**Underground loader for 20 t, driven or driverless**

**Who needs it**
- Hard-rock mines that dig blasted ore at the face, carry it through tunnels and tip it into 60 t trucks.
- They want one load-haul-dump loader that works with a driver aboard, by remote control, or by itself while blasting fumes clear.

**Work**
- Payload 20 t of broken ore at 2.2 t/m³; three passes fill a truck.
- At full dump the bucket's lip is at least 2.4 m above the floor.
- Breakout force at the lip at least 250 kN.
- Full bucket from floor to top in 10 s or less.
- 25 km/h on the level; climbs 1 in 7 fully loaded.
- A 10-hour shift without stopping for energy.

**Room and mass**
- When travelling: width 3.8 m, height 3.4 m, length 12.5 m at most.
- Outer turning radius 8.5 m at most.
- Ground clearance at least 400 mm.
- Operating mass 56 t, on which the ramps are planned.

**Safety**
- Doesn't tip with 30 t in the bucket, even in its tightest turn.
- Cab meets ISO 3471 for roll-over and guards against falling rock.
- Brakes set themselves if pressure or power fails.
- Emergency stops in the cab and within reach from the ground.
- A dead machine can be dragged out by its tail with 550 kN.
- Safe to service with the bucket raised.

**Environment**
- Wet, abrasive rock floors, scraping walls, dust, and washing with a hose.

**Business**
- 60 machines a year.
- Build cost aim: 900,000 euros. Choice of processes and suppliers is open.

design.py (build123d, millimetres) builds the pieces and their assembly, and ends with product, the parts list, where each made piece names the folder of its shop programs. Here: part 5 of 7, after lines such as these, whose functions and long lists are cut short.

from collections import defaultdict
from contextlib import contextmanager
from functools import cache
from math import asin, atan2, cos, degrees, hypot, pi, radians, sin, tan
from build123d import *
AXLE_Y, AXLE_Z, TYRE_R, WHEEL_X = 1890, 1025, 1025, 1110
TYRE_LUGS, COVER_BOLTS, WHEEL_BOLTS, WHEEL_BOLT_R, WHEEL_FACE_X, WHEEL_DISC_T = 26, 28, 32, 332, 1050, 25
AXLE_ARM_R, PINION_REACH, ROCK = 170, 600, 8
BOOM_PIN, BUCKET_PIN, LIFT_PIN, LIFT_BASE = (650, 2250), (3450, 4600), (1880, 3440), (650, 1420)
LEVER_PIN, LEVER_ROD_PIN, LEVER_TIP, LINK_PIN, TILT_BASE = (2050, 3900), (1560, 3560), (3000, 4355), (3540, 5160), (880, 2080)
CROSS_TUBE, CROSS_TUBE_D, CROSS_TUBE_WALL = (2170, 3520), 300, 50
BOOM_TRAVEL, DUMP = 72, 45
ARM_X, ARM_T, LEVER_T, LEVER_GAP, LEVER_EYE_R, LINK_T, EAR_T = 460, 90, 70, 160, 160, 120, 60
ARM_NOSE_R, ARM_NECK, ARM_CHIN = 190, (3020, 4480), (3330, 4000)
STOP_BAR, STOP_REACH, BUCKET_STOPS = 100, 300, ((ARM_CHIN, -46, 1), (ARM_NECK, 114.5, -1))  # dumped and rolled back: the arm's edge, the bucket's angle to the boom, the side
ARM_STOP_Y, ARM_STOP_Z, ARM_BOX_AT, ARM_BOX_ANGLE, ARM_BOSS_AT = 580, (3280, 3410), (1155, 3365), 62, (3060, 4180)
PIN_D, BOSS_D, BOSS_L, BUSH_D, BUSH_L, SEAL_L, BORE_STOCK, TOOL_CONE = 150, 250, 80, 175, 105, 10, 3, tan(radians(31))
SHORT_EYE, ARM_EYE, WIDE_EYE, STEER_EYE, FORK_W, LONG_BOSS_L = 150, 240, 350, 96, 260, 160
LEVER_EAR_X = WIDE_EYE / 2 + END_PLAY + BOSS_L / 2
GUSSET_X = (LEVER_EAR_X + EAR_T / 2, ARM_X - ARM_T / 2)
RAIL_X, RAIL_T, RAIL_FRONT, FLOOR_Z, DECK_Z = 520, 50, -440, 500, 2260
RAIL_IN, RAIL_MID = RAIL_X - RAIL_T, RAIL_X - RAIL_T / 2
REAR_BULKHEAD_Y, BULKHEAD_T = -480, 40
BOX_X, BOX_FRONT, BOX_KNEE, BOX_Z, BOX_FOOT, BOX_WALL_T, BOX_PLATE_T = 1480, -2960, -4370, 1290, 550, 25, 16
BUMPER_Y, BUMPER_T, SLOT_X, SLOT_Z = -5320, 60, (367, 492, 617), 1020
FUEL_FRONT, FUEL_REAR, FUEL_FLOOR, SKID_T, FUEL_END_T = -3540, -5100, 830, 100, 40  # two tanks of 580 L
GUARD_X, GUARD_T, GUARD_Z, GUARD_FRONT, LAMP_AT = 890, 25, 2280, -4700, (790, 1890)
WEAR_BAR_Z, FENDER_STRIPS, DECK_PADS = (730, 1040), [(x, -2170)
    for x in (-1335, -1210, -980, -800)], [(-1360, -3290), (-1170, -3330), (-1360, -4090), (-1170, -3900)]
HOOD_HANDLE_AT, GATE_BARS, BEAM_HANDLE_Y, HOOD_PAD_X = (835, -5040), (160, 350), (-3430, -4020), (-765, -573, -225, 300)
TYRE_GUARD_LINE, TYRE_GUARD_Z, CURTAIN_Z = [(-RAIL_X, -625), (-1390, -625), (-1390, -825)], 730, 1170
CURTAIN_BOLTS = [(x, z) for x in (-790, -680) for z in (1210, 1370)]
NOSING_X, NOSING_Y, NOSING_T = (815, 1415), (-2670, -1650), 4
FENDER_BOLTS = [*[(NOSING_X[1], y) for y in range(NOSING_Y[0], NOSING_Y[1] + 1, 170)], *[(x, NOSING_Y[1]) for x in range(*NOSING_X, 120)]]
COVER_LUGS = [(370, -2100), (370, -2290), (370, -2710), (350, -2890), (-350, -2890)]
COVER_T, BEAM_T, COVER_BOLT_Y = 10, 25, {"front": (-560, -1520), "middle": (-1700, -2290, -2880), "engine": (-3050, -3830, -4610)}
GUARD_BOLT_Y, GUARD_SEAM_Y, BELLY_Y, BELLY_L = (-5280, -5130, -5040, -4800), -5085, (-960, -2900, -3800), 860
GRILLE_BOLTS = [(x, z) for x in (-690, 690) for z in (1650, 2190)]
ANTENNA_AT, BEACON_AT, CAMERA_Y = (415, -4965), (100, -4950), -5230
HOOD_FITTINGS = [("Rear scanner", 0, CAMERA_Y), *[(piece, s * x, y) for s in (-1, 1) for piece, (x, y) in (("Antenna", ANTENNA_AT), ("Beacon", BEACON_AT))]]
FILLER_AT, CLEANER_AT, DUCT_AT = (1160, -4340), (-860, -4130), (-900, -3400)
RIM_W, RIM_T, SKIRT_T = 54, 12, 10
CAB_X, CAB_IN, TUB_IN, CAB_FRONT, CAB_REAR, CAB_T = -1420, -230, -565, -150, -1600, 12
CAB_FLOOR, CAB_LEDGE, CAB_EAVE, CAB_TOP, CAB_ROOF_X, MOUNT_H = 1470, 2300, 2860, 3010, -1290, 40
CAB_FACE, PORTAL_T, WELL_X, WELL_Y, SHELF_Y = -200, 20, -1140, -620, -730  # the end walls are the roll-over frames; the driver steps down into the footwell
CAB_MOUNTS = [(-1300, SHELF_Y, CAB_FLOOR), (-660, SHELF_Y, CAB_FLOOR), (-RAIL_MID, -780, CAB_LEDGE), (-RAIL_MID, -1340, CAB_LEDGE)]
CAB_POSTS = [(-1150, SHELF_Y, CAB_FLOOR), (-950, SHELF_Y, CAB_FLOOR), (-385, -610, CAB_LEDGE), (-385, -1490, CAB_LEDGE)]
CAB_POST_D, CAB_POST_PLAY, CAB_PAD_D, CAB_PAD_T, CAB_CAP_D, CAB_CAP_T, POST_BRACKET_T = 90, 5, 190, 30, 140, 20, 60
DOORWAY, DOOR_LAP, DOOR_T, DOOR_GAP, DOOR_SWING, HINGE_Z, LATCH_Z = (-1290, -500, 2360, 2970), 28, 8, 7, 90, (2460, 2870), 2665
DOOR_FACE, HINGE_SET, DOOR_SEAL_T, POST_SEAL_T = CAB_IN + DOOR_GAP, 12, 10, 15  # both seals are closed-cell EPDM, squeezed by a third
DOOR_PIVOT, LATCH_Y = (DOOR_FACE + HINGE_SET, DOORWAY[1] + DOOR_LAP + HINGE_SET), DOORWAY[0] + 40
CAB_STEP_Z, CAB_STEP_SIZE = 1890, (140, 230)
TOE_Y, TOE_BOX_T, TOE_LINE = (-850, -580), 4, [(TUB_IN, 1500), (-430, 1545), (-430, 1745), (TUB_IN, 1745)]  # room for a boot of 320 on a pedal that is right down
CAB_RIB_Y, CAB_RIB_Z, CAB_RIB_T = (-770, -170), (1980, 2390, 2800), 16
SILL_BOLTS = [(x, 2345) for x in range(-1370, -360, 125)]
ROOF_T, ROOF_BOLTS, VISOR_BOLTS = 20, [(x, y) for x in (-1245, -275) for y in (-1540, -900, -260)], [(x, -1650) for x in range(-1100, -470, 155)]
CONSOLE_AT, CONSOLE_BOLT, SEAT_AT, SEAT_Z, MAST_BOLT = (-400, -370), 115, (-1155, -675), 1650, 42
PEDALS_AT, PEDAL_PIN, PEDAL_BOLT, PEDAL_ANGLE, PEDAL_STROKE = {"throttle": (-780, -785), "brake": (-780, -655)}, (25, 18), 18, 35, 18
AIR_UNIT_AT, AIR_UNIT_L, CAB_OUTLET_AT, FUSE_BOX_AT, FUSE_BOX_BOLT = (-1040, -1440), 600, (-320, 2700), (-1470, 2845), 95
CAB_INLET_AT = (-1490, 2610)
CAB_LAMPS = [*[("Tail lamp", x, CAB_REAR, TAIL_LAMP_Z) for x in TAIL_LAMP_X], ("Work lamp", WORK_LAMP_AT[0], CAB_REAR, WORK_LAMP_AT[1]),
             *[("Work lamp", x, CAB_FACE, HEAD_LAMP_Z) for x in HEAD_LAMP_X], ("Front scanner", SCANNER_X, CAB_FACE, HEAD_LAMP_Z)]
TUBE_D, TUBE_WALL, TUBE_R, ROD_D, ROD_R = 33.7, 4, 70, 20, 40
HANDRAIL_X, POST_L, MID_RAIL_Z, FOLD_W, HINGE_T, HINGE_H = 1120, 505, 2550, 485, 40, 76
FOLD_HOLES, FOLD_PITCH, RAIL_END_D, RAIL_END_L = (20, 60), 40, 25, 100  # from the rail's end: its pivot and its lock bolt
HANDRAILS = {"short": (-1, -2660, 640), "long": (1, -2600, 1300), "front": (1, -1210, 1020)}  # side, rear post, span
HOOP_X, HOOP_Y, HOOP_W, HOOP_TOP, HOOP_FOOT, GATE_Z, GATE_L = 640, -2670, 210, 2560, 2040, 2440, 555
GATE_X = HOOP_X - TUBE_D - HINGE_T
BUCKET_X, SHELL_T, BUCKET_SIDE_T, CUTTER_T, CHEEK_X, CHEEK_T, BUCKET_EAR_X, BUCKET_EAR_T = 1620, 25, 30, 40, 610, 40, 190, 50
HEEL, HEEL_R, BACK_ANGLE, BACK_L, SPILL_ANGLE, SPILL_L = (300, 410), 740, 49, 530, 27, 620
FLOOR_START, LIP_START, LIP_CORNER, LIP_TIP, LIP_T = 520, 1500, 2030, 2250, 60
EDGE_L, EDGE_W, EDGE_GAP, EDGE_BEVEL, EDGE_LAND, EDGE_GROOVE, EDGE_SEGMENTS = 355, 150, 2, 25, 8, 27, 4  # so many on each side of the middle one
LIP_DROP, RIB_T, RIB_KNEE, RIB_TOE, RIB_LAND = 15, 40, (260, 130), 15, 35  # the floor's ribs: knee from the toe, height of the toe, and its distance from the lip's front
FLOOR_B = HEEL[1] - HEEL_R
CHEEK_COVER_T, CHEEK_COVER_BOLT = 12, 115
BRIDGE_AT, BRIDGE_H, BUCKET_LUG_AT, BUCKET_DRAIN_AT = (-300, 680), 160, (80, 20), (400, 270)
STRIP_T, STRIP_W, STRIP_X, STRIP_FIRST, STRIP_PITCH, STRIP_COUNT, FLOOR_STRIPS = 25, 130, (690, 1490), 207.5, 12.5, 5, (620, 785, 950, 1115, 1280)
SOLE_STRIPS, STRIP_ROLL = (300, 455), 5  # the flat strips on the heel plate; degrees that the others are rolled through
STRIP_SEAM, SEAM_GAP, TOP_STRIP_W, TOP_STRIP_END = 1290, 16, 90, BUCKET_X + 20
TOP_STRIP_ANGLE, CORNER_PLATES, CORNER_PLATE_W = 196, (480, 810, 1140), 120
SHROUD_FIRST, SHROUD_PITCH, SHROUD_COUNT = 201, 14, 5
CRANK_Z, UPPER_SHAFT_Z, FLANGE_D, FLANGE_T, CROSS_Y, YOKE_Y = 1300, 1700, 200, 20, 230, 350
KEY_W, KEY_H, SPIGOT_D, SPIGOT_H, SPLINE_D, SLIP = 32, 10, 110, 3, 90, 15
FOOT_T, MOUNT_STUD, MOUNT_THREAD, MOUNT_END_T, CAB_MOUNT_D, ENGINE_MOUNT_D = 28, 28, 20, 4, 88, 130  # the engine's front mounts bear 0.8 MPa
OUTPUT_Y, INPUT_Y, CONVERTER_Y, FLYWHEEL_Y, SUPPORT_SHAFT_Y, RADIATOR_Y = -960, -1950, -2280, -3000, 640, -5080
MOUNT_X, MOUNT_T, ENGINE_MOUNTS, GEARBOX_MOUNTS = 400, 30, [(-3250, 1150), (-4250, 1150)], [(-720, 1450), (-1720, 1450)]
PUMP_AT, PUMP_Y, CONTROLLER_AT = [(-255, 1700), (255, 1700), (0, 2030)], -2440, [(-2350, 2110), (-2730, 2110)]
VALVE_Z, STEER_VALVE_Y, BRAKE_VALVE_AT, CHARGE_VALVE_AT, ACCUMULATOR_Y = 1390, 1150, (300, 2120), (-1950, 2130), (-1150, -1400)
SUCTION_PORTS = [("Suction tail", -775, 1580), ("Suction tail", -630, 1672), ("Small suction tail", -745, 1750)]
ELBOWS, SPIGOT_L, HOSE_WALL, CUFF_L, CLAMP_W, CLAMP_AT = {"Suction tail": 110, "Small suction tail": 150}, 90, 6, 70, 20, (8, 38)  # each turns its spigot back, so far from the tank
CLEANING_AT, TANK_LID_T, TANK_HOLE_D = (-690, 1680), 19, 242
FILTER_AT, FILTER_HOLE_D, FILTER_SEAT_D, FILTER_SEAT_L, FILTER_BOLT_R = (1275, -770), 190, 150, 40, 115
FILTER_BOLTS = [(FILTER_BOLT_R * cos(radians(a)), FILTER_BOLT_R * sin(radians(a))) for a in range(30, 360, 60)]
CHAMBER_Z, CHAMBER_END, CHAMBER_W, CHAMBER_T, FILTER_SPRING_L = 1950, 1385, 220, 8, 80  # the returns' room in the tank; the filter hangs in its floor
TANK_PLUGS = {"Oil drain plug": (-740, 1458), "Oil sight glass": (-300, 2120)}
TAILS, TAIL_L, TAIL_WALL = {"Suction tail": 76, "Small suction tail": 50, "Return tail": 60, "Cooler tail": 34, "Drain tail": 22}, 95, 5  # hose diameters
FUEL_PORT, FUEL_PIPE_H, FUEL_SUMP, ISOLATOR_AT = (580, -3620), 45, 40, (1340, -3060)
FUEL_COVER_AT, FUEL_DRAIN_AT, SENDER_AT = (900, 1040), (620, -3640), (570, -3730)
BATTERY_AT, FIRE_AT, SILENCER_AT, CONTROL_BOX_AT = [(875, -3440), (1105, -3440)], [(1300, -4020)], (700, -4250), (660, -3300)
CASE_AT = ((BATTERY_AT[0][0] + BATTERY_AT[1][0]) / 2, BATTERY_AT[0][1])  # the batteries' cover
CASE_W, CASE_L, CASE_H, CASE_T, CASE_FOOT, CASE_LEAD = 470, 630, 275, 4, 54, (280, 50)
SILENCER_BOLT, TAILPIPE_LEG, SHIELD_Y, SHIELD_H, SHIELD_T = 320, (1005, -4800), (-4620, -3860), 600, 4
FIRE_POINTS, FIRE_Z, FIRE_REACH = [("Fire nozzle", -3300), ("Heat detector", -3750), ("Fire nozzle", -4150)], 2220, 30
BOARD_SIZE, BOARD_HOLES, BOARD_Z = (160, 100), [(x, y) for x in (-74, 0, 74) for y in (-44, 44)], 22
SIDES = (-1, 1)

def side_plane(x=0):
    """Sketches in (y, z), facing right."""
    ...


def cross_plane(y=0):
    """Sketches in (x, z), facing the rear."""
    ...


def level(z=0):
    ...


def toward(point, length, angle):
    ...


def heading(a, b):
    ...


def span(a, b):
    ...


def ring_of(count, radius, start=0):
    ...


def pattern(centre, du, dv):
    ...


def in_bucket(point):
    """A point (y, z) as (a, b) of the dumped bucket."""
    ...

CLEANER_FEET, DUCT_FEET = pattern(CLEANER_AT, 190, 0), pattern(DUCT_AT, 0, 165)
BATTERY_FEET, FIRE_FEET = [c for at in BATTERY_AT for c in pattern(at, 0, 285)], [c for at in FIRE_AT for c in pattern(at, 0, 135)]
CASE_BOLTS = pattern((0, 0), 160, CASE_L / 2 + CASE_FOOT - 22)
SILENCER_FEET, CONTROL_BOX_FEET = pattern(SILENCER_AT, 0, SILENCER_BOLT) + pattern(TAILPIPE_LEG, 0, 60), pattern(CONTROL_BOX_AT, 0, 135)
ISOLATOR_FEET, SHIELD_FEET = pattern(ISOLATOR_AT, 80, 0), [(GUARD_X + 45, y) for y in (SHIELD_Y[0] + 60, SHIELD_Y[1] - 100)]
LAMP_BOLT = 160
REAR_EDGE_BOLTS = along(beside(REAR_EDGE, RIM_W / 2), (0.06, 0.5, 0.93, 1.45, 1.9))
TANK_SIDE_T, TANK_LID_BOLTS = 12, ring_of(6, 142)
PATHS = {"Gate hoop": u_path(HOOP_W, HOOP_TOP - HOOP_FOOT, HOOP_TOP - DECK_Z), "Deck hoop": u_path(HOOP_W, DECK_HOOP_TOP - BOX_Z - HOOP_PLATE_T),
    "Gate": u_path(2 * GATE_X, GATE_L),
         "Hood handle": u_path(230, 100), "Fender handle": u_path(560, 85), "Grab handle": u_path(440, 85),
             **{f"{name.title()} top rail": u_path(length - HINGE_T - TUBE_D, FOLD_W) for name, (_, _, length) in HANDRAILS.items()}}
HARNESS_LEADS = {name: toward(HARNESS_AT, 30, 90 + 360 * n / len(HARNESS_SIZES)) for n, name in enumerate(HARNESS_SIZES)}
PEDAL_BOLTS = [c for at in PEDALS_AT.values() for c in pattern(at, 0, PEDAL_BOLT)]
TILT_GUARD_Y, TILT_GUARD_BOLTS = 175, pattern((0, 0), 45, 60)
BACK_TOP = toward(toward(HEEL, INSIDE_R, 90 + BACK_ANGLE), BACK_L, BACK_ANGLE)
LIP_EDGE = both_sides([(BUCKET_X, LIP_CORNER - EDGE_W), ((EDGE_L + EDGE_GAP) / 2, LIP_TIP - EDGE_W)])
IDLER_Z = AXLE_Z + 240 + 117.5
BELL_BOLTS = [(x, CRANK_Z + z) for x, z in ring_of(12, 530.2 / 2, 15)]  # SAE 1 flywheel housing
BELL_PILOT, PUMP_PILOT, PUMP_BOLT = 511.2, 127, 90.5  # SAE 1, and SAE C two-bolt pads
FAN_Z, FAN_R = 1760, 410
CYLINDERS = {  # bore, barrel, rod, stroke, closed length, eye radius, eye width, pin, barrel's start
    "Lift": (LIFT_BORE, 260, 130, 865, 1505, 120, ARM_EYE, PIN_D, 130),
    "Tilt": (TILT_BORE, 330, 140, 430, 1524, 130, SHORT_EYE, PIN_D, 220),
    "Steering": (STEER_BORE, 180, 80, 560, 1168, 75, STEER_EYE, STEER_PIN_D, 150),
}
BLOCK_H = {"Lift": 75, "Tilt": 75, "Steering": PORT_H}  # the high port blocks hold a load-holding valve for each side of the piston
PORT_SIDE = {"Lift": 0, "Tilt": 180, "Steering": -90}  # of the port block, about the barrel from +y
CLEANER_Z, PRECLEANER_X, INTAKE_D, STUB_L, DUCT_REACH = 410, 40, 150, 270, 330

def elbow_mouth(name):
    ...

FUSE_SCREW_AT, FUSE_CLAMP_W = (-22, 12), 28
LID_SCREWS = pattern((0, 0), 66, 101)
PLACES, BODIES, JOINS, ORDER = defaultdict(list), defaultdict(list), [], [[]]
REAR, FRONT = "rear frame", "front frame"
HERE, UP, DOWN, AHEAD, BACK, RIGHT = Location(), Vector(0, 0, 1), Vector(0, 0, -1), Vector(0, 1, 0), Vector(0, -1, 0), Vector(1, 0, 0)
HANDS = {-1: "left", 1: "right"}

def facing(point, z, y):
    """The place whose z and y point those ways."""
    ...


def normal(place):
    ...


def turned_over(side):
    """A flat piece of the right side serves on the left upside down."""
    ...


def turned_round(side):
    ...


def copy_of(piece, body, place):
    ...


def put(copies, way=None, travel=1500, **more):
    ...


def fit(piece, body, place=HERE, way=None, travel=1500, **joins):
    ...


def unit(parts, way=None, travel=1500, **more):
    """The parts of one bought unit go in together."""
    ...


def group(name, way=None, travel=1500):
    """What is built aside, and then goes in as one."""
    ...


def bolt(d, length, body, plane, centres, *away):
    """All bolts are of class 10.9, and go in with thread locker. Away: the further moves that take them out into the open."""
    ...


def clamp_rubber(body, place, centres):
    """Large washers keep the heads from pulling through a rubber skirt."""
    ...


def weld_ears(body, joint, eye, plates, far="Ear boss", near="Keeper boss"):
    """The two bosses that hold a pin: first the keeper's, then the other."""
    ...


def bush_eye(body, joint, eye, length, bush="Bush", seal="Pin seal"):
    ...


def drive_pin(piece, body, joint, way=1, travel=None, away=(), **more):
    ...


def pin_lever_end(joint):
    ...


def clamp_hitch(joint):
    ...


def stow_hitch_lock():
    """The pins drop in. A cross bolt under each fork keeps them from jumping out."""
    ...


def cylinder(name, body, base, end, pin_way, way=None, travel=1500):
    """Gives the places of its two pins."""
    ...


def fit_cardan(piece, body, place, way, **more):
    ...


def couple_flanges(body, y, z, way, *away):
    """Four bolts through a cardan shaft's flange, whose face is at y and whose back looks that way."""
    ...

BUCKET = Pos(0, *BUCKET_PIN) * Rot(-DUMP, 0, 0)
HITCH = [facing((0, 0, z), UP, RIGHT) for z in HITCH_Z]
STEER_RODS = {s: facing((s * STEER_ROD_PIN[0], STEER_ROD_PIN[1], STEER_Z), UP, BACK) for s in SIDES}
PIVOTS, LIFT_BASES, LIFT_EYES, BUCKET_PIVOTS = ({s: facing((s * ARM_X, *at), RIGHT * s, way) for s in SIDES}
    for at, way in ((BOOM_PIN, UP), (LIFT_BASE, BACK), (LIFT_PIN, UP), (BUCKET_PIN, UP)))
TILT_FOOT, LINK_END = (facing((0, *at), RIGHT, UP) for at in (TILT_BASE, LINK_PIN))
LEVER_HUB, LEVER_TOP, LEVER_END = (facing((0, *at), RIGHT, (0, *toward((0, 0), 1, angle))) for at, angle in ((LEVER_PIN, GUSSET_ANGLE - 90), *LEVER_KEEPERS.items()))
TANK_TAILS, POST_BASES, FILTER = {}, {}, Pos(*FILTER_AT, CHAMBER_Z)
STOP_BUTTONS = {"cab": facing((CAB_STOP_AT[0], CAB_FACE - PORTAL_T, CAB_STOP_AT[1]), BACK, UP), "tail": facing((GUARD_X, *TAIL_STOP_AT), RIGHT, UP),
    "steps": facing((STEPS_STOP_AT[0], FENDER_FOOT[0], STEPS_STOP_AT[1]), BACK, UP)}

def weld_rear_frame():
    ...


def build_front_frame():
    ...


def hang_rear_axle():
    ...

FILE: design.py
def mount(piece, spots):
    for at in spots:
        foot, rubber, head = unit([(name, REAR, Pos(at)) for name in (f"{piece} foot", piece, f"{piece} head")], UP, MOUNT_STUD + 10)
        JOINS.extend([rubber, end, "glue"] for end in (foot, head))


def bolt_down(mounts, *away):
    for y, z in mounts:
        bolt(16, 45, REAR, level(z + MOUNT_H + FOOT_T), pattern((0, y), MOUNT_X, 0), *away)


def suction_mouth(tail, y, z):
    return Vector(RAIL_X - ELBOWS[tail], y - elbow_mouth(tail).Y, z)


def clamp_suction_hoses():
    """Two clamps on each; their screws are reached from below, with the belly guard off."""
    for tail, y, z in SUCTION_PORTS:
        place = facing(suction_mouth(tail, y, z), AHEAD, -RIGHT)
        hose = fit(tail.replace("tail", "hose end"), REAR, place, BACK, CUFF_L + 20, press=TANK_TAILS[y, z])
        for at in CLAMP_AT[::-1]:
            fit(tail.replace("tail", "clamp"), REAR, place * Pos(0, 0, at), BACK, CUFF_L + 20, clamp=hose)


def build_power_train():
    low, high, crank = Pos(0, 0, AXLE_Z), Pos(0, 0, UPPER_SHAFT_Z), Pos(0, 0, CRANK_Z)
    mount("Engine mount", [(s * MOUNT_X, y, z) for s in SIDES for y, z in GEARBOX_MOUNTS + ENGINE_MOUNTS])
    cross = lambda way: Pos(0, way * CROSS_Y, AXLE_Z) * turned_round(-way)
    shaft = unit([("Hitch yoke", "rear drive line", cross(-1)), ("Hitch cross", "rear cross", cross(-1)), ("Hitch shaft sleeve", "hitch sleeve", cross(-1)),
        ("Hitch shaft spline", "hitch spline", cross(1)), ("Hitch cross", "front cross", cross(1)), ("Hitch yoke", "front drive line", cross(1))],
        [BACK * SLIP, UP * 122, RIGHT * 1700])
    couple_flanges("front drive line", YOKE_Y, AXLE_Z, -1)
    gearbox = unit([("Gearbox case", REAR, HERE), ("Gearbox input", "upper shaft", high), ("Gearbox idler", "gearbox idler", Pos(0, 0, IDLER_Z)),
        ("Gearbox output", "rear drive line", low)], [BACK * 290, UP * 1700])
    fit_cardan("Short cardan", "rear drive line", low * Pos(0, PINION_REACH - AXLE_Y, 0), [AHEAD * (SPIGOT_H + 1), DOWN * 700],
        aside={name: AHEAD * 2 * (SPIGOT_H + 1) for name in gearbox + shaft[:3]})  # the gearbox is still loose on its mounts
    (y, z), rear = GEARBOX_MOUNTS
    for s in SIDES:
        bolt(16, 45, REAR, level(z + MOUNT_H + FOOT_T), [(s * MOUNT_X, y)], AHEAD * 160 * s, UP * 900)
    bolt_down([rear])
    clamp_suction_hoses()
    couple_flanges("rear drive line", -YOKE_Y, AXLE_Z, 1, UP * 150, RIGHT * -1700)
    fit("Brake valve", REAR, facing((BRAKE_VALVE_AT[0], REAR_BULKHEAD_Y - BULKHEAD_T, BRAKE_VALVE_AT[1]), BACK, UP), UP)
    bolt(12, 65, REAR, facing((BRAKE_VALVE_AT[0], REAR_BULKHEAD_Y, BRAKE_VALVE_AT[1]), AHEAD, UP), pattern((0, 0), 100, 45))
    fit("Rear hose guard", REAR, cross_plane(REAR_BULKHEAD_Y + 5).location, UP, 400, glue="Rear bulkhead-1")
    couple_flanges("rear drive line", PINION_REACH - AXLE_Y, AXLE_Z, 1, DOWN * 700)
    couple_flanges("rear drive line", OUTPUT_Y, AXLE_Z, -1, DOWN * 700)
    fit_cardan("Short cardan", "upper shaft", high * Pos(0, CONVERTER_Y, 0), [BACK * SLIP, UP * 1500])
    with group("engine", [BACK * SLIP, UP * 1700]):
        unit([("Engine", REAR, HERE), ("Crankshaft", "crankshaft", crank)])
        unit([("Converter case", REAR, HERE), ("Converter rotor", "crankshaft", crank), ("Converter output", "upper shaft", high)], AHEAD, 400)
        for x, z in BELL_BOLTS:
            bolt(10, 35, REAR, facing((x, FLYWHEEL_Y + 15, z), AHEAD, UP), [(0, 0)], Vector(x, 0, z - CRANK_Z) * 4)
    bolt_down(ENGINE_MOUNTS, AHEAD * 150, DOWN * 900)
    couple_flanges("upper shaft", CONVERTER_Y, UPPER_SHAFT_Z, 1, UP * 900)
    couple_flanges("upper shaft", INPUT_Y, UPPER_SHAFT_Z, -1, UP * 900)
    for x, z in PUMP_AT:
        fit("Pump" if x else "Fan pump", REAR, Pos(x, PUMP_Y, z), [AHEAD * 30, UP * 900])
        bolt(16, 50, REAR, facing((x, PUMP_Y + 22, z), AHEAD, UP), pattern((0, 0), 0, PUMP_BOLT), AHEAD * 280, UP * 900)
    place = facing((-RAIL_IN, *CHARGE_VALVE_AT), RIGHT, UP)
    fit("Charging valve", REAR, place, UP)
    bolt(12, 30, REAR, place * Pos(0, 0, 10), pattern((0, 0), 90, 0))
    for y in ACCUMULATOR_Y:
        place = facing((RAIL_IN, y, 2000), -RIGHT, UP)
        fit("Accumulator", REAR, place, UP)
        bolt(12, 40, REAR, place * Pos(0, 0, 20), pattern((0, 0), 90, 0))
    for s in SIDES:
        for at in CONTROLLER_AT:
            place = facing((s * RAIL_IN, *at), RIGHT * -s, UP)
            fit("Controller", REAR, place, UP)
            bolt(12, 30, REAR, place * Pos(0, 0, 10), pattern((0, 0), 150, 0))
    fit("Grille", REAR, Pos(0, BUMPER_Y, 0), UP)
    bolt(12, 30, REAR, facing((0, BUMPER_Y + 10, 0), AHEAD, UP), GRILLE_BOLTS)
    for s in SIDES:
        place = facing((s * LAMP_AT[0], BUMPER_Y, LAMP_AT[1]), BACK, UP)
        fit("Rear lamp", REAR, place, [AHEAD * 60, UP * 700])
        bolt(12, 30, REAR, place * Pos(0, 0, -10) * Rot(0, 180, 0), pattern((0, 0), 0, LAMP_BOLT), AHEAD * 90, UP * 800)
    unit([("Radiator", REAR, Pos(0, RADIATOR_Y, 0)), ("Fan", "fan", Pos(0, RADIATOR_Y, FAN_Z))], UP)
    bolt(16, 45, REAR, level(BOX_Z + 15), pattern((0, RADIATOR_Y), RAIL_MID, 170))


def battery_post(n, pole, z):
    return Vector(BATTERY_AT[n][0] + 65 * pole, BATTERY_AT[n][1] + 200, BOX_Z + z)


def cover_batteries():
    place = Pos(*CASE_AT, BOX_Z)
    fit("Battery fuse", REAR, Pos(battery_post(1, 1, 215)), UP, 100, clamp="Battery-2")
    bolt(8, 25, REAR, Pos(battery_post(1, 1, 215)) * side_plane(FUSE_CLAMP_W / 2).location, [FUSE_SCREW_AT])
    with group("battery cover", [UP * 255, BACK * 43, UP * 1200]):
        top = fit("Battery cover", REAR, place)
        sides = [fit("Battery cover side", REAR, place * Pos(s * (CASE_W + CASE_T) / 2, 0, 0), RIGHT * s, 100, weld=top) for s in SIDES]
        fit("Battery liner", REAR, place, DOWN, 300, glue=top)
        for s, side in zip(SIDES, sides):
            fit("Battery grommet", REAR, place * Pos(s * (CASE_W / 2 + CASE_T + 1.5), 0, 0), RIGHT * s, 100, glue=side)
            fit("Deck grip pad", REAR, place * Pos(s * CASE_W / 4, 0, CASE_H + CASE_T), UP, 100, glue=top)
    bolt(12, 35, REAR, place * Pos(0, 0, CASE_T), CASE_BOLTS, UP * 300, BACK * 45, UP * 900)


def build_decks():
    for s in SIDES:
        fit("Fuel sender", REAR, Pos(s * SENDER_AT[0], SENDER_AT[1], BOX_Z), [UP * 460, RIGHT * s * 150, UP * 1000])
    cleaner = Pos(*CLEANER_AT, BOX_Z)
    unit([("Air cleaner", REAR, cleaner), ("Precleaner", REAR, cleaner * Pos(PRECLEANER_X, 0, CLEANER_Z + 245))], [UP * 150, RIGHT * -70, UP * 1200])
    bolt(12, 40, REAR, level(BOX_Z + 10), CLEANER_FEET, AHEAD * 300, UP * 1200)
    fit("Silencer", REAR, Pos(*SILENCER_AT, BOX_Z), [UP * 145, AHEAD * 320, RIGHT * 80, UP * 1200])
    bolt(12, 40, REAR, level(BOX_Z + 10), SILENCER_FEET, RIGHT * 90, UP * 1200)
    fit("Heat shield", REAR, Pos(0, 0, BOX_Z), [UP * 40, AHEAD * 450, RIGHT * 80, UP * 1200])
    bolt(12, 35, REAR, level(BOX_Z + SHIELD_T), SHIELD_FEET, UP * 80, RIGHT * 700)
    for piece, spots, way, holes, *away in (("Intake duct", [DUCT_AT], [UP * 100, RIGHT * -70, UP * 1200], DUCT_FEET, RIGHT * -250, UP * 1200),
                                            ("Battery isolator", [ISOLATOR_AT], [UP * 15, BACK * 300, UP * 900], ISOLATOR_FEET, UP * 120, BACK * 300, UP * 900),
                                            ("Battery", BATTERY_AT, UP, BATTERY_FEET),
                                            ("Fire bottle", FIRE_AT, UP, FIRE_FEET),
                                            ("Control box", [CONTROL_BOX_AT], [UP * 400, RIGHT * 80, UP * 900], CONTROL_BOX_FEET)):
        for at in spots:
            fit(piece, REAR, Pos(*at, BOX_Z), way)
        bolt(12, 40, REAR, level(BOX_Z + 10), holes, *away)
    board, lid = Pos(*CONTROL_BOX_AT, BOX_Z + BOARD_Z) * Rot(0, 0, -90), Pos(*CONTROL_BOX_AT, BOX_Z)
    fit("Stop board", REAR, board, UP, 300)
    put([copy_of("Board screw", REAR, board * Pos(x, y, 1.6)) for x, y in BOARD_HOLES], UP, 100)
    fit("Control box lid", REAR, lid, UP, 300)
    put([copy_of("Board screw", REAR, lid * Pos(x, y, 92.5)) for x, y in LID_SCREWS], [UP * 200, RIGHT * 80, UP * 900])
    cover_batteries()
    for s in SIDES:
        for piece, y in FIRE_POINTS:
            fit(piece, REAR, facing((s * (RAIL_MID - BEAM_T / 2), y, FIRE_Z), RIGHT * -s, UP), RIGHT * -s, 20)
    covers = [(facing((s * FUEL_COVER_AT[0], FUEL_FRONT + BOX_PLATE_T, FUEL_COVER_AT[1]), AHEAD, UP), [AHEAD * 30, DOWN * 750]) for s in SIDES]
    for place, away in ((facing((-CAB_X, *CLEANING_AT), RIGHT, UP), []), *covers):
        fit("Cleaning cover", REAR, place, [normal(place) * 100, *away])
        bolt(12, 30, REAR, place * Pos(0, 0, TANK_LID_T), TANK_LID_BOLTS, *away)  # with thread sealant
    with group("filter", UP, 800):
        fit("Return filter", REAR, FILTER)
        fit("Filter ring", REAR, FILTER, DOWN, 450)
    fit("Filter spring", REAR, Pos(*FILTER_AT, DECK_Z - FILTER_SPRING_L), UP, 200)
    fit("Filter lid", REAR, Pos(*FILTER_AT, DECK_Z), UP, 200)
    bolt(12, 30, REAR, Pos(*FILTER_AT, DECK_Z + TANK_LID_T), FILTER_BOLTS)
    for s in SIDES:
        fit("Fuel drain plug", REAR, facing((s * FUEL_DRAIN_AT[0], FUEL_DRAIN_AT[1], FUEL_FLOOR - SKID_T), DOWN, AHEAD), DOWN, 30)
    for piece, at in TANK_PLUGS.items():
        fit(piece, REAR, facing((-CAB_X, *at), RIGHT, UP), RIGHT, 30)
    for place in (STOP_BUTTONS["steps"], STOP_BUTTONS["tail"]):
        fit("Stop button", REAR, place, normal(place), 200)
        bolt(8, 20, REAR, place * Pos(0, 0, 6), pattern((0, 0), 55, 0), normal(place) * 150, RIGHT * 700)
    fit("Tyre guard curtain", REAR, HERE, -RIGHT, 200)
    clamp_rubber(REAR, facing((TYRE_GUARD_LINE[1][0] - SKIRT_T, 0, 0), -RIGHT, UP), [(-y, z) for y, z in CURTAIN_BOLTS])
    for x, y in FENDER_STRIPS:
        fit("Fender grip strip", REAR, Pos(x, y, DECK_Z), [UP * 5, AHEAD * 1200], glue="Rear fender-1")
    for x, y in DECK_PADS:
        fit("Deck grip pad", REAR, Pos(x, y, BOX_Z), UP, 150, glue="Left deck-1")

def build_cab():
    shell = fit("Cab shell", REAR)
    tub = fit("Cab tub", REAR, HERE, RIGHT, weld=shell)
    floor = fit("Footwell floor", REAR, HERE, RIGHT, weld=tub)
    well = fit("Footwell side", REAR, HERE, RIGHT, weld=[tub, floor])
    fit("Seat plate", REAR, Pos(0, 0, SEAT_Z), RIGHT, weld=tub)
    front = fit("Cab front", REAR, Pos(0, CAB_FACE, 0), RIGHT, weld=[shell, tub, floor, well])
    wall = fit("Cab right wall", REAR, HERE, RIGHT, weld=[shell, tub, floor, front])
    rear = fit("Cab rear", REAR, Pos(0, CAB_REAR, 0), BACK, weld=[shell, tub, wall])
    for x, y, z in CAB_POSTS:
        fit("Cab pad", REAR, Pos(x, y, z), DOWN, 200, weld=tub if z == CAB_FLOOR else wall)
    for z in CAB_RIB_Z:
        fit("Cab rib", REAR, Pos(CAB_X, 0, z), -RIGHT, 200, weld=shell)
    for piece in ("Cab corner plate", "Cab corner block"):
        fit(piece, REAR, HERE, -RIGHT, 200, weld=shell)
    fit("Window surround", REAR, HERE, -RIGHT, 200, weld=shell)
    toe_box = fit("Toe box", REAR, HERE, RIGHT, 400, weld=wall)
    for way, y in zip(SIDES, TOE_Y):
        fit("Toe box side", REAR, Pos(0, y + way * TOE_BOX_T / 2, 0), RIGHT, 400, weld=[wall, toe_box])
    fit("Cab step", REAR, Pos(TUB_IN - CAB_T, CAB_FACE - PORTAL_T, CAB_STEP_Z), [Vector(-100, -150), UP * 1300], weld=[wall, front])
    fit("Grab handle", REAR, facing((-400, CAB_FACE - PORTAL_T, 2470), BACK, UP), [BACK * 150, UP * 700], weld=front)
    fit("Grab handle", REAR, facing((CAB_IN, DOORWAY[0] - 90, 2440), RIGHT, UP), RIGHT, 400, weld=wall)
    fit("Door stop", REAR, Pos(0, 0, LATCH_Z), RIGHT, 300, weld=wall)
    latch_at = facing((DOOR_FACE, LATCH_Y, LATCH_Z), UP, BACK)
    fit("Door striker", REAR, latch_at, [AHEAD * 200, RIGHT * 400], weld=wall)
    with group("door", RIGHT, 600):
        door = fit("Door", "door")
        fit("Right glass", "door", side_plane(DOOR_FACE - 10).location, -RIGHT, 200, glue=door)
        fit("Door latch", "door", latch_at, -RIGHT, 200, weld=door)
    for z, turn in zip(HINGE_Z, (0, 180)):  # the upper hinge stands on its head, so that the door can't be lifted off
        place = facing((*DOOR_PIVOT, z), UP, BACK)
        post, socket = unit([("Hinge post", REAR, place * Rot(turn, 0, 0)), ("Hinge socket", "door", place * Rot(0, turn, 0))], RIGHT, 200)
        JOINS.extend([[post, wall, "weld"], [socket, door, "weld"]])
    fit("Door seal", REAR, HERE, RIGHT, 200, glue=wall)
    for name, plane, inward, plate in (("Side", side_plane(CAB_X + CAB_T), RIGHT * 400 + AHEAD * 100, shell),
        ("Rear", cross_plane(CAB_REAR + PORTAL_T + 10), AHEAD * 300 + RIGHT * 170, rear)):
        fit(f"{name} glass", REAR, plane.location, [inward, UP * 900], glue=plate)
    gasket, _ = unit([(piece, REAR, cross_plane(CAB_FACE).location) for piece in ("Escape gasket", "Front glass")], AHEAD, 200)
    JOINS.append([gasket, front, "glue"])
    fit("Side window frame", REAR, side_plane(CAB_X - 5).location, -RIGHT, 200, glue=shell)
    fit("Rear window frame", REAR, cross_plane(CAB_REAR).location, BACK, 200, glue=rear)
    fit("Cab grommet", REAR, Pos(0, 0, CAB_LEDGE + CAB_T), [UP * 30, RIGHT * -200, UP * 900], glue=wall)
    fit("Cab apron", REAR, Pos(0, CAB_REAR, 0), BACK, 200)
    fit("Cab sill", REAR, Pos(0, CAB_REAR - 5, 0), BACK, 200)
    bolt(10, 25, REAR, cross_plane(CAB_REAR - 10), SILL_BOLTS)
    lamps = [(piece, facing((x, y, z), AHEAD if y == CAB_FACE else BACK, UP)) for piece, x, y, z in CAB_LAMPS]
    for piece, place in (*lamps, *[(piece, facing((CAB_IN, *at), RIGHT, BACK)) for piece, at in (("Cab precleaner", CAB_INLET_AT), ("Cab relief flap", CAB_OUTLET_AT))]):
        fit(piece, REAR, place, normal(place), 200)
        bolt(8, 16, REAR, place * Pos(0, 0, 6), pattern((0, 0), 75, 0))
    fuse_box, away = facing((CAB_IN - CAB_T, *FUSE_BOX_AT), -RIGHT, AHEAD), [Vector(-200, 200), UP * 500]
    fit("Cab fuse box", REAR, fuse_box, away)
    bolt(8, 16, REAR, fuse_box * Pos(0, 0, 6), pattern((0, 0), FUSE_BOX_BOLT, 0), *away)
    fit("Stop button", REAR, STOP_BUTTONS["cab"], [BACK * 300, RIGHT * 300, UP * 1000])
    bolt(8, 20, REAR, STOP_BUTTONS["cab"] * Pos(0, 0, 6), pattern((0, 0), 55, 0), BACK * 300, RIGHT * 300, UP * 1000)


def pedal_pin(at):
    return Vector(at[0] + PEDAL_PIN[0], at[1], CAB_FLOOR + CAB_T + PEDAL_PIN[1])


def fit_cab():
    mount("Rubber mount", [(x, y, z - MOUNT_H) for x, y, z in CAB_MOUNTS])
    for (x, y, z), base in POST_BASES.items():
        fit("Post seal", REAR, Pos(x, y, z - MOUNT_H), UP, 100, glue=base)
    with group("cab", [UP * 50, RIGHT * -1500]):
        build_cab()
    for x, y, z in CAB_MOUNTS:
        bolt(16, 30, REAR, level(z + CAB_T), [(x, y)], UP * 30, RIGHT * (-800 - x), UP * 1600)
    for x, y, z in CAB_POSTS:
        away = [UP * 25, Vector(-800 - x, SHELF_Y - y), UP * 1600]
        fit("Cab post cap", REAR, Pos(x, y, z + CAB_T + CAB_POST_PLAY), away)
        bolt(24, 65, REAR, level(z + CAB_T + CAB_POST_PLAY + CAB_CAP_T), [(x, y)], *away)
    for name, at in PEDALS_AT.items():
        unit([("Pedal", REAR, Pos(*at, CAB_FLOOR + CAB_T)), ("Treadle", f"{name} pedal", Pos(pedal_pin(at)) * Rot(0, -PEDAL_ANGLE, 0))], [UP * 70, RIGHT * -60, UP * 1600])
    bolt(8, 16, REAR, level(CAB_FLOOR + CAB_T + 6), PEDAL_BOLTS, UP * 1600)
    fit("Seat", REAR, Pos(*SEAT_AT, SEAT_Z), [RIGHT * 200, UP * 1500])
    bolt(12, 25, REAR, level(SEAT_Z + 10), pattern(SEAT_AT, 110, 170), RIGHT * 450, UP * 1500)
    fit("Cab air unit", REAR, Pos(*AIR_UNIT_AT, CAB_LEDGE + CAB_T), [UP * 60, Vector(220, 150), UP * 900])
    bolt(12, 25, REAR, level(CAB_LEDGE + CAB_T + 10), pattern(AIR_UNIT_AT, AIR_UNIT_L / 2 + 25, 0), UP * 200, Vector(220, 150), UP * 900)
    fit("Console", REAR, Pos(*CONSOLE_AT, CAB_LEDGE + CAB_T), [UP * 10, BACK * 40, UP * 50, Vector(-150, -160), UP * 900])
    bolt(12, 25, REAR, level(CAB_LEDGE + CAB_T + 10), pattern(CONSOLE_AT, CONSOLE_BOLT, 0), UP * 150, Vector(-150, -200), UP * 900)
    fit("Cab roof", REAR, Pos(0, 0, CAB_TOP), UP, 500)
    fit("Lamp visor", REAR, Pos(0, 0, CAB_TOP), BACK, 200)
    bolt(12, 35, REAR, level(CAB_TOP + ROOF_T), ROOF_BOLTS + VISOR_BOLTS)


def build_boom():
    tube = fit("Cross tube", "boom", facing((ARM_T / 2 - ARM_X, *CROSS_TUBE), RIGHT, UP))
    ears = {s: fit("Lever ear", "boom", Pos(s * LEVER_EAR_X, 0, 0), RIGHT * s, 600, weld=tube) for s in SIDES}
    weld_ears("boom", LEVER_HUB, WIDE_EYE, [ears[1], ears[-1]], "Lever boss", "Lever boss")
    eyes = []
    for s in SIDES:
        gusset = fit("Lever gusset", "boom", Pos(s * sum(GUSSET_X) / 2, 0, 0), RIGHT * s, 600, weld=ears[s])
        arm = fit("Lift arm", "boom", Pos(s * ARM_X, 0, 0), RIGHT * s, weld=[tube, gusset])
        fit("Arm pad", "boom", Pos(s * ARM_X, 0, 0), BACK, 300, weld=arm)
        fit("Arm box", "boom", Pos(s * (ARM_X - ARM_T / 2), *ARM_BOX_AT) * Rot(ARM_BOX_ANGLE - 90, 0, 0) * turned_round(s), RIGHT * -s, 150, weld=arm)
        fit("Arm doubler", "boom", Pos(s * (ARM_X + ARM_T / 2 + 8), 0, 0), RIGHT * s, 300, weld=arm)
        fit("Arm boss", "boom", Pos(s * (ARM_X + ARM_T / 2 + 5), 0, 0), RIGHT * s, 300, weld=arm)
        for joint, piece, length in ((PIVOTS[s], "Arm eye", ARM_EYE), (LIFT_EYES[s], "Short eye", SHORT_EYE), (BUCKET_PIVOTS[s], "Arm eye", ARM_EYE)):
            eyes.append((joint, fit(piece, "boom", joint, RIGHT * s, 400, weld=arm), length))
    for eye in eyes:
        bush_eye("boom", *eye)


def build_linkage():
    web = fit("Lever web", "lever")
    plates = [fit("Lever side", "lever", Pos(s * (LEVER_GAP + LEVER_T) / 2, 0, 0), RIGHT * s, 500, weld=web) for s in (1, -1)]
    hub = fit("Lever eye", "lever", LEVER_HUB, RIGHT, 500, weld=plates)
    bush_eye("lever", LEVER_HUB, hub, WIDE_EYE, "Lever bush", "Lever seal")
    with group("link", LINK_END.position - LEVER_END.position, 600):
        link = fit("Link", "link", Pos(0, *LEVER_TIP) * Rot(heading(LEVER_TIP, LINK_PIN), 0, 0))
        eyes = [(joint, fit(piece, "link", joint, RIGHT, 400, weld=link), length)
            for joint, piece, length in ((LEVER_END, "Short eye", SHORT_EYE), (LINK_END, "Wide eye", WIDE_EYE))]
        for eye in eyes:
            bush_eye("link", *eye)
    pin_lever_end(LEVER_END)
    _, eye = cylinder("Tilt", "tilt", TILT_FOOT.position, LEVER_TOP.position, -RIGHT, TILT_FOOT.position - LEVER_TOP.position, 600)
    pin_lever_end(LEVER_TOP)
    fit("Tilt guard", "tilt rod", eye, Plane(eye).y_dir, 500)
    bolt(12, 30, "tilt rod", eye * facing((0, TILT_GUARD_Y + 8, 0), AHEAD, UP), TILT_GUARD_BOLTS)


def build_bucket():
    way = lambda angle: Vector(0, cos(radians(angle - DUMP)), sin(radians(angle - DUMP)))
    halves = lambda piece, end=STRIP_X[1]: ((piece, (STRIP_X[0] + STRIP_SEAM - SEAM_GAP) / 2), (f"Short {piece.lower()}", (STRIP_SEAM + end) / 2))
    floor = fit("Bucket floor", "bucket", BUCKET)
    lip = fit("Lip", "bucket", BUCKET * Pos(0, 0, FLOOR_B - LIP_DROP), way(0), weld=floor)
    corner, tip = LIP_EDGE[:2]
    slant = heading(tip, corner)
    flank = [toward(tip, (n + 0.5) * (EDGE_L + EDGE_GAP), slant) for n in range(EDGE_SEGMENTS)]
    for x, a, angle in ((0, tip[1], 0), *[(s * x, a, s * slant) for s in SIDES for x, a in flank]):
        place = BUCKET * Pos(x, a, FLOOR_B - LIP_DROP) * Rot(0, 0, angle + 180) * Pos(0, -EDGE_W, 0)
        fit("Edge segment", "bucket", place, -Plane(place).y_dir, 300, weld=lip)
    wall = fit("Recess wall", "bucket", BUCKET, way(90), weld=floor)
    for s in SIDES:
        fit("Floor rib", "bucket", BUCKET * Pos(s * (BUCKET_EAR_X + BUCKET_EAR_T / 2), 0, 0), way(80), weld=[floor, lip, wall])
    ears = {s: fit("Bucket ear", "bucket", BUCKET * Pos(s * (BUCKET_EAR_X + BUCKET_EAR_T / 2), 0, 0), way(180), weld=wall) for s in SIDES}
    weld_ears("bucket", LINK_END, WIDE_EYE, [ears[1], ears[-1]])
    fit("Ear bridge", "bucket", BUCKET * Pos(0, *BRIDGE_AT), way(180), 400, weld=list(ears.values()))
    spill = fit("Spill guard", "bucket", BUCKET * Pos(0, *BACK_TOP) * Rot(SPILL_ANGLE, 0, 0), way(60), weld=wall)
    for s in SIDES:
        out = RIGHT * s
        stops = []
        for corner, angle, hand in BUCKET_STOPS:
            edge = heading(BUCKET_PIN, corner) - hand * degrees(asin(ARM_NOSE_R / span(BUCKET_PIN, corner)))
            place = BUCKET * Rot(edge - angle, 0, 0) * Pos(s * (CHEEK_X + BUCKET_EAR_X + BUCKET_EAR_T) / 2, STOP_REACH, hand * (ARM_NOSE_R + STOP_BAR / 2))
            stops.append(fit("Bucket stop", "bucket", place, out, weld=ears[s]))
        cheek = fit("Cheek", "bucket", BUCKET * Pos(s * (CHEEK_X + CHEEK_T / 2), 0, 0), out, weld=[floor, wall, *stops])
        weld_ears("bucket", BUCKET_PIVOTS[s], ARM_EYE, [cheek, ears[s]], "Long boss", "Ear boss")
        on_heel = lambda x, angle: BUCKET * Pos(s * x, *toward(HEEL, HEEL_R, angle)) * Rot(angle - 90, 0, 0)
        on_floor = lambda x, a: BUCKET * Pos(s * x, a, FLOOR_B - STRIP_T)
        with group("right heel" if s > 0 else "left heel", out):  # the strips are welded on while their ends lie open
            heel = fit("Heel plate", "bucket", BUCKET * Pos(s * (BUCKET_X + CHEEK_X + CHEEK_T) / 2, 0, 0), weld=[cheek, floor, spill])
            for angle in (STRIP_FIRST + STRIP_PITCH * i for i in range(STRIP_COUNT)):
                for piece, x in halves("Heel wear strip"):
                    fit(piece, "bucket", on_heel(x, angle), way(angle), 200, weld=heel)
            for a in SOLE_STRIPS:
                for piece, x in halves("Wear strip"):
                    fit(piece, "bucket", on_floor(x, a), way(270), 200, weld=heel)
        end = fit("Bucket side", "bucket", BUCKET * Pos(s * (BUCKET_X + BUCKET_SIDE_T / 2), 0, 0), out, weld=[heel, floor, lip, spill])
        fit("Side cutter", "bucket", BUCKET * Pos(s * (BUCKET_X + BUCKET_SIDE_T + CUTTER_T / 2), 0, 0), out, 300, weld=end)
        fit("Cover lug", "bucket", BUCKET * facing((s * (BUCKET_X + BUCKET_SIDE_T), *BUCKET_LUG_AT), out, UP + BACK), out, 300, weld=end)
        for piece, x in halves("Top wear strip", TOP_STRIP_END):
            fit(piece, "bucket", on_heel(x, TOP_STRIP_ANGLE), way(TOP_STRIP_ANGLE), 200, weld=heel)
        for piece, x, spots in (*[(*half, FLOOR_STRIPS) for half in halves("Wear strip")],
            ("Corner wear plate", BUCKET_X + BUCKET_SIDE_T - CORNER_PLATE_W / 2, CORNER_PLATES)):
            for a in spots:
                fit(piece, "bucket", on_floor(x, a), way(270), 200, weld=floor if a > FLOOR_START else heel)
        for angle in (SHROUD_FIRST + SHROUD_PITCH * i for i in range(SHROUD_COUNT)):
            fit("Heel shroud", "bucket", BUCKET * Pos(s * BUCKET_X, *HEEL) * Rot(angle + (SHROUD_PITCH - 2) * (s < 0), 0, 0) * turned_over(s), out, 400,
                weld=[heel, end])


def fit_covers():
    for y in BELLY_Y:
        fit("Belly guard", REAR, Pos(0, y, FLOOR_Z), DOWN, 300)
        bolt(16, 45, REAR, facing((0, y, FLOOR_Z - 20), DOWN, AHEAD), pattern((0, 0), RAIL_MID, BELLY_L / 2 - 60))
    with group("middle cover", [UP * 30, BACK * 150, UP * 1200]):
        plate = fit("Middle cover", REAR, Pos(0, 0, DECK_Z))
        for x, y in COVER_LUGS:
            fit("Cover lug", REAR, Pos(x, y, DECK_Z + COVER_T), UP, 300, weld=plate)
    fit("Front cover", REAR, Pos(0, 0, DECK_Z), [UP * 120, Vector(300, 40), UP * 1200])
    fit("Engine cover", REAR, Pos(0, 0, DECK_Z), UP)
    for name, sides in (("front", (1,)), ("middle", SIDES), ("engine", SIDES)):
        bolt(12, 30, REAR, level(DECK_Z + COVER_T), [(s * RAIL_MID, y) for s in sides for y in COVER_BOLT_Y[name]])
    z, tops = GUARD_Z + 12, {}
    for name, welded, fittings in (("Guard top", [("Hood handle", s * HOOD_HANDLE_AT[0], HOOD_HANDLE_AT[1]) for s in SIDES], HOOD_FITTINGS[1:]),
        ("Rear guard top", [("Camera hood", 0, CAMERA_Y)], HOOD_FITTINGS[:1])):
        with group(name.lower(), UP, 600):
            tops[name] = fit(name, REAR, Pos(0, 0, GUARD_Z))
            for piece, x, y in welded:
                fit(piece, REAR, Pos(x, y, z), UP, 300, weld=tops[name])
            for piece, x, y in fittings:
                fit(piece, REAR, Pos(x, y, z), BACK if y == CAMERA_Y else UP, 300)
                bolt(8, 25, REAR, facing((x, y, GUARD_Z), DOWN, AHEAD), pattern((0, 0), MAST_BOLT, 0))
    for x in HOOD_PAD_X:
        fit("Hood grip pad", REAR, Pos(x, GUARD_SEAM_Y - 130, z), UP, 150, glue=tops["Rear guard top"])
    bolt(12, 30, REAR, level(z), [(s * (GUARD_X - GUARD_T / 2), y) for s in SIDES for y in GUARD_BOLT_Y])
    for s in SIDES:
        fit("Fender nosing", REAR, Pos(0, 0, DECK_Z + NOSING_T / 2) * turned_over(s), [UP * 3, RIGHT * s * 800])
        bolt(10, 16, REAR, level(DECK_Z + NOSING_T), [(s * x, y) for x, y in FENDER_BOLTS])
        edge = BOX_X - BOX_WALL_T
        fit("Rear fender skirt", REAR, Pos(s * (edge + SKIRT_T / 2), 0, 0), RIGHT * s, 200)
        clamp_rubber(REAR, facing((s * (edge + SKIRT_T), 0, 0), RIGHT * s, UP), [(s * y, z) for y, z in REAR_EDGE_BOLTS])
    tail = FOLD_HOLES[0] + FOLD_PITCH / 2
    rails = {f"{name.title()} top rail": facing((s * (HANDRAIL_X + tail), rear + (HINGE_T + TUBE_D) / 2, DECK_Z + POST_L + (HINGE_H - FOLD_PITCH) / 2),
        RIGHT * -s, AHEAD) for name, (s, rear, _) in HANDRAILS.items()}
    rails["Gate"] = facing((-GATE_X, HOOP_Y - tail, GATE_Z), AHEAD, RIGHT)
    for piece, place in rails.items():
        with group(piece.lower(), AHEAD + UP if piece == "Gate" else UP, 500):
            rail = fit(piece, REAR, place)
            for end in PATHS[piece][::3]:
                fit("Rail end", REAR, place * Pos(end) * Pos(0, (TUBE_D - 2 * TUBE_WALL - RAIL_END_D) / 2, 0), -normal(place), RAIL_END_L + 10, weld=rail)
            for at in GATE_BARS if piece == "Gate" else ():
                fit("Gate bar", REAR, place * facing((0, TUBE_D / 2, at), AHEAD, UP), UP, 200, weld=rail)
        for y, way in ((TUBE_D / 2, AHEAD), (PATHS[piece][-1][1] - TUBE_D / 2, BACK)):
            bolt(10, 60, REAR, place * facing((0, y, 0), way, UP), [(0, z) for z in FOLD_HOLES])


def build():
    weld_rear_frame()
    hang_rear_axle()
    with group(FRONT, AHEAD):
        build_front_frame()
    for joint in HITCH:
        clamp_hitch(joint)
    build_power_train()
    for s in SIDES:
        drive_pin("Steering pin", REAR, STEER_RODS[s])
    stow_hitch_lock()
    build_decks()
    forks = {s: cylinder("Lift", f"{HANDS[s]} lift", LIFT_BASES[s].position, LIFT_EYES[s].position, RIGHT)[1] for s in SIDES}
    with group("boom", UP + AHEAD / 4, 1500):
        build_boom()
    for s in SIDES:
        drive_pin("Tower pin", FRONT, PIVOTS[s])
    with group("linkage", UP + BACK / 4, 1500):
        build_linkage()
    drive_pin("Lever pin", "boom", LEVER_HUB, travel=850)
    swing, stroke = Vector(0, *toward((0, 0), 70, heading(LIFT_BASE, LIFT_PIN) - 90)), normal(forks[1]) * -200  # the right lift cylinder still hangs in its sling, drawn in
    drive_pin("Short pin", FRONT, TILT_FOOT, travel=850, aside={"Lift barrel-2": swing, "Lift rod-2": swing + stroke, "Lift fork-2": swing + stroke})
    for s in SIDES:
        drive_pin("Tower pin", FRONT, LIFT_BASES[s], travel=1100)
        drive_pin("Fork pin", f"{HANDS[s]} lift rod", forks[s] * facing((0, 0, 0), RIGHT * -s, UP), -1, away=[UP * 150, BACK * 1500])
    fit_cab()
    for end, y in (("rear", -AXLE_Y), ("front", AXLE_Y)):
        for s in SIDES:
            body, place = f"{end} {HANDS[s]} wheel", facing((s * WHEEL_X, y, AXLE_Z), RIGHT * s, UP)
            unit([("Tyre", body, place), ("Rim", body, place)], RIGHT * s, 1000)
            bolt(24, 65, body, place * Pos(0, 0, WHEEL_FACE_X - WHEEL_X + WHEEL_DISC_T), ring_of(WHEEL_BOLTS, WHEEL_BOLT_R))
    with group("bucket", AHEAD + UP / 3, 1500):
        build_bucket()
    drive_pin("Long pin", "bucket", LINK_END, travel=950)
    for s in SIDES:
        drive_pin("Bucket pin", "bucket", BUCKET_PIVOTS[s] * turned_over(-1) * Pos(0, 0, (LONG_BOSS_L - BOSS_L) / 2), -1)  # keeper and nipple lie in the recess, out of the ore
        place = BUCKET * facing((s * CHEEK_X, *in_bucket(LINK_PIN)), RIGHT * -s, UP)
        fit("Cheek cover", "bucket", place, normal(place), 60)
        bolt(16, 35, "bucket", place * Pos(0, 0, CHEEK_COVER_T), pattern((0, 0), 0, CHEEK_COVER_BOLT))
    fit_covers()


# Hoses and cables

def cable(d, *route, finish="black rubber"):
    """A run through corners, each rounded to a good three diameters. A body's name holds for the corners after it."""
    corners = []
    for item in route:
        if isinstance(item, str):
            body = item
        else:
            corners.append((body, Vector(item)))
    legs = [b - a for (_, a), (_, b) in zip(corners, corners[1:])]
    ways = [leg.normalized() for leg in legs]
    reach = [0, *[3.4 * d * tan(radians(a.get_angle(b)) / 2) + 5 for a, b in zip(ways, ways[1:])], 0]
    through = [[*corners[0], ways[0]]]
    for i, (body, at) in enumerate(corners[1:-1], 1):
        back = min(reach[i], *[0.96 * legs[k].length * reach[i] / (reach[k] + reach[k + 1]) for k in (i - 1, i)])
        through += [[body, at - ways[i - 1] * back, ways[i - 1]], [body, at + ways[i] * back, ways[i]]]
    return {"d": d, "finish": finish, "through": [*through, [*corners[-1], ways[-1]]]}


def port(kind, copy, across, out=0):
    """A point over the port block of a cylinder."""
    _, d, *_, start = CYLINDERS[kind]
    return (PLACES[f"{kind} barrel"][copy] * Rot(0, 0, PORT_SIDE[kind]) * Pos(across, d / 2 + BLOCK_H[kind] + out, start + 70)).position


def from_tank(tail, y, z, lane=385):
    """From a straight tail on the oil tank to the lane between rail and gearbox."""
    return [(RAIL_X - TAIL_L, y, z), (lane, y, z)]


def over_hitch(rear_x, front_x):
    """From the rear bulkhead's window in an arch over the hitch pin, and in at the front bulkhead's."""
    return [(rear_x, -400, 2125), (rear_x, -150, 2250), FRONT, (front_x / 2, 130, 2180), (front_x, 330, 1900)]


def into_cab(lead, low, high):
    """Straight up through the grommet in the cab's ledge."""
    return [(*HARNESS_LEADS[lead], z) for z in (low, high)]


def fire_point(side, n, dy=0, dz=0):
    return (side * (RAIL_MID - BEAM_T / 2 - FIRE_REACH), FIRE_POINTS[n][1] + dy, FIRE_Z + dz)
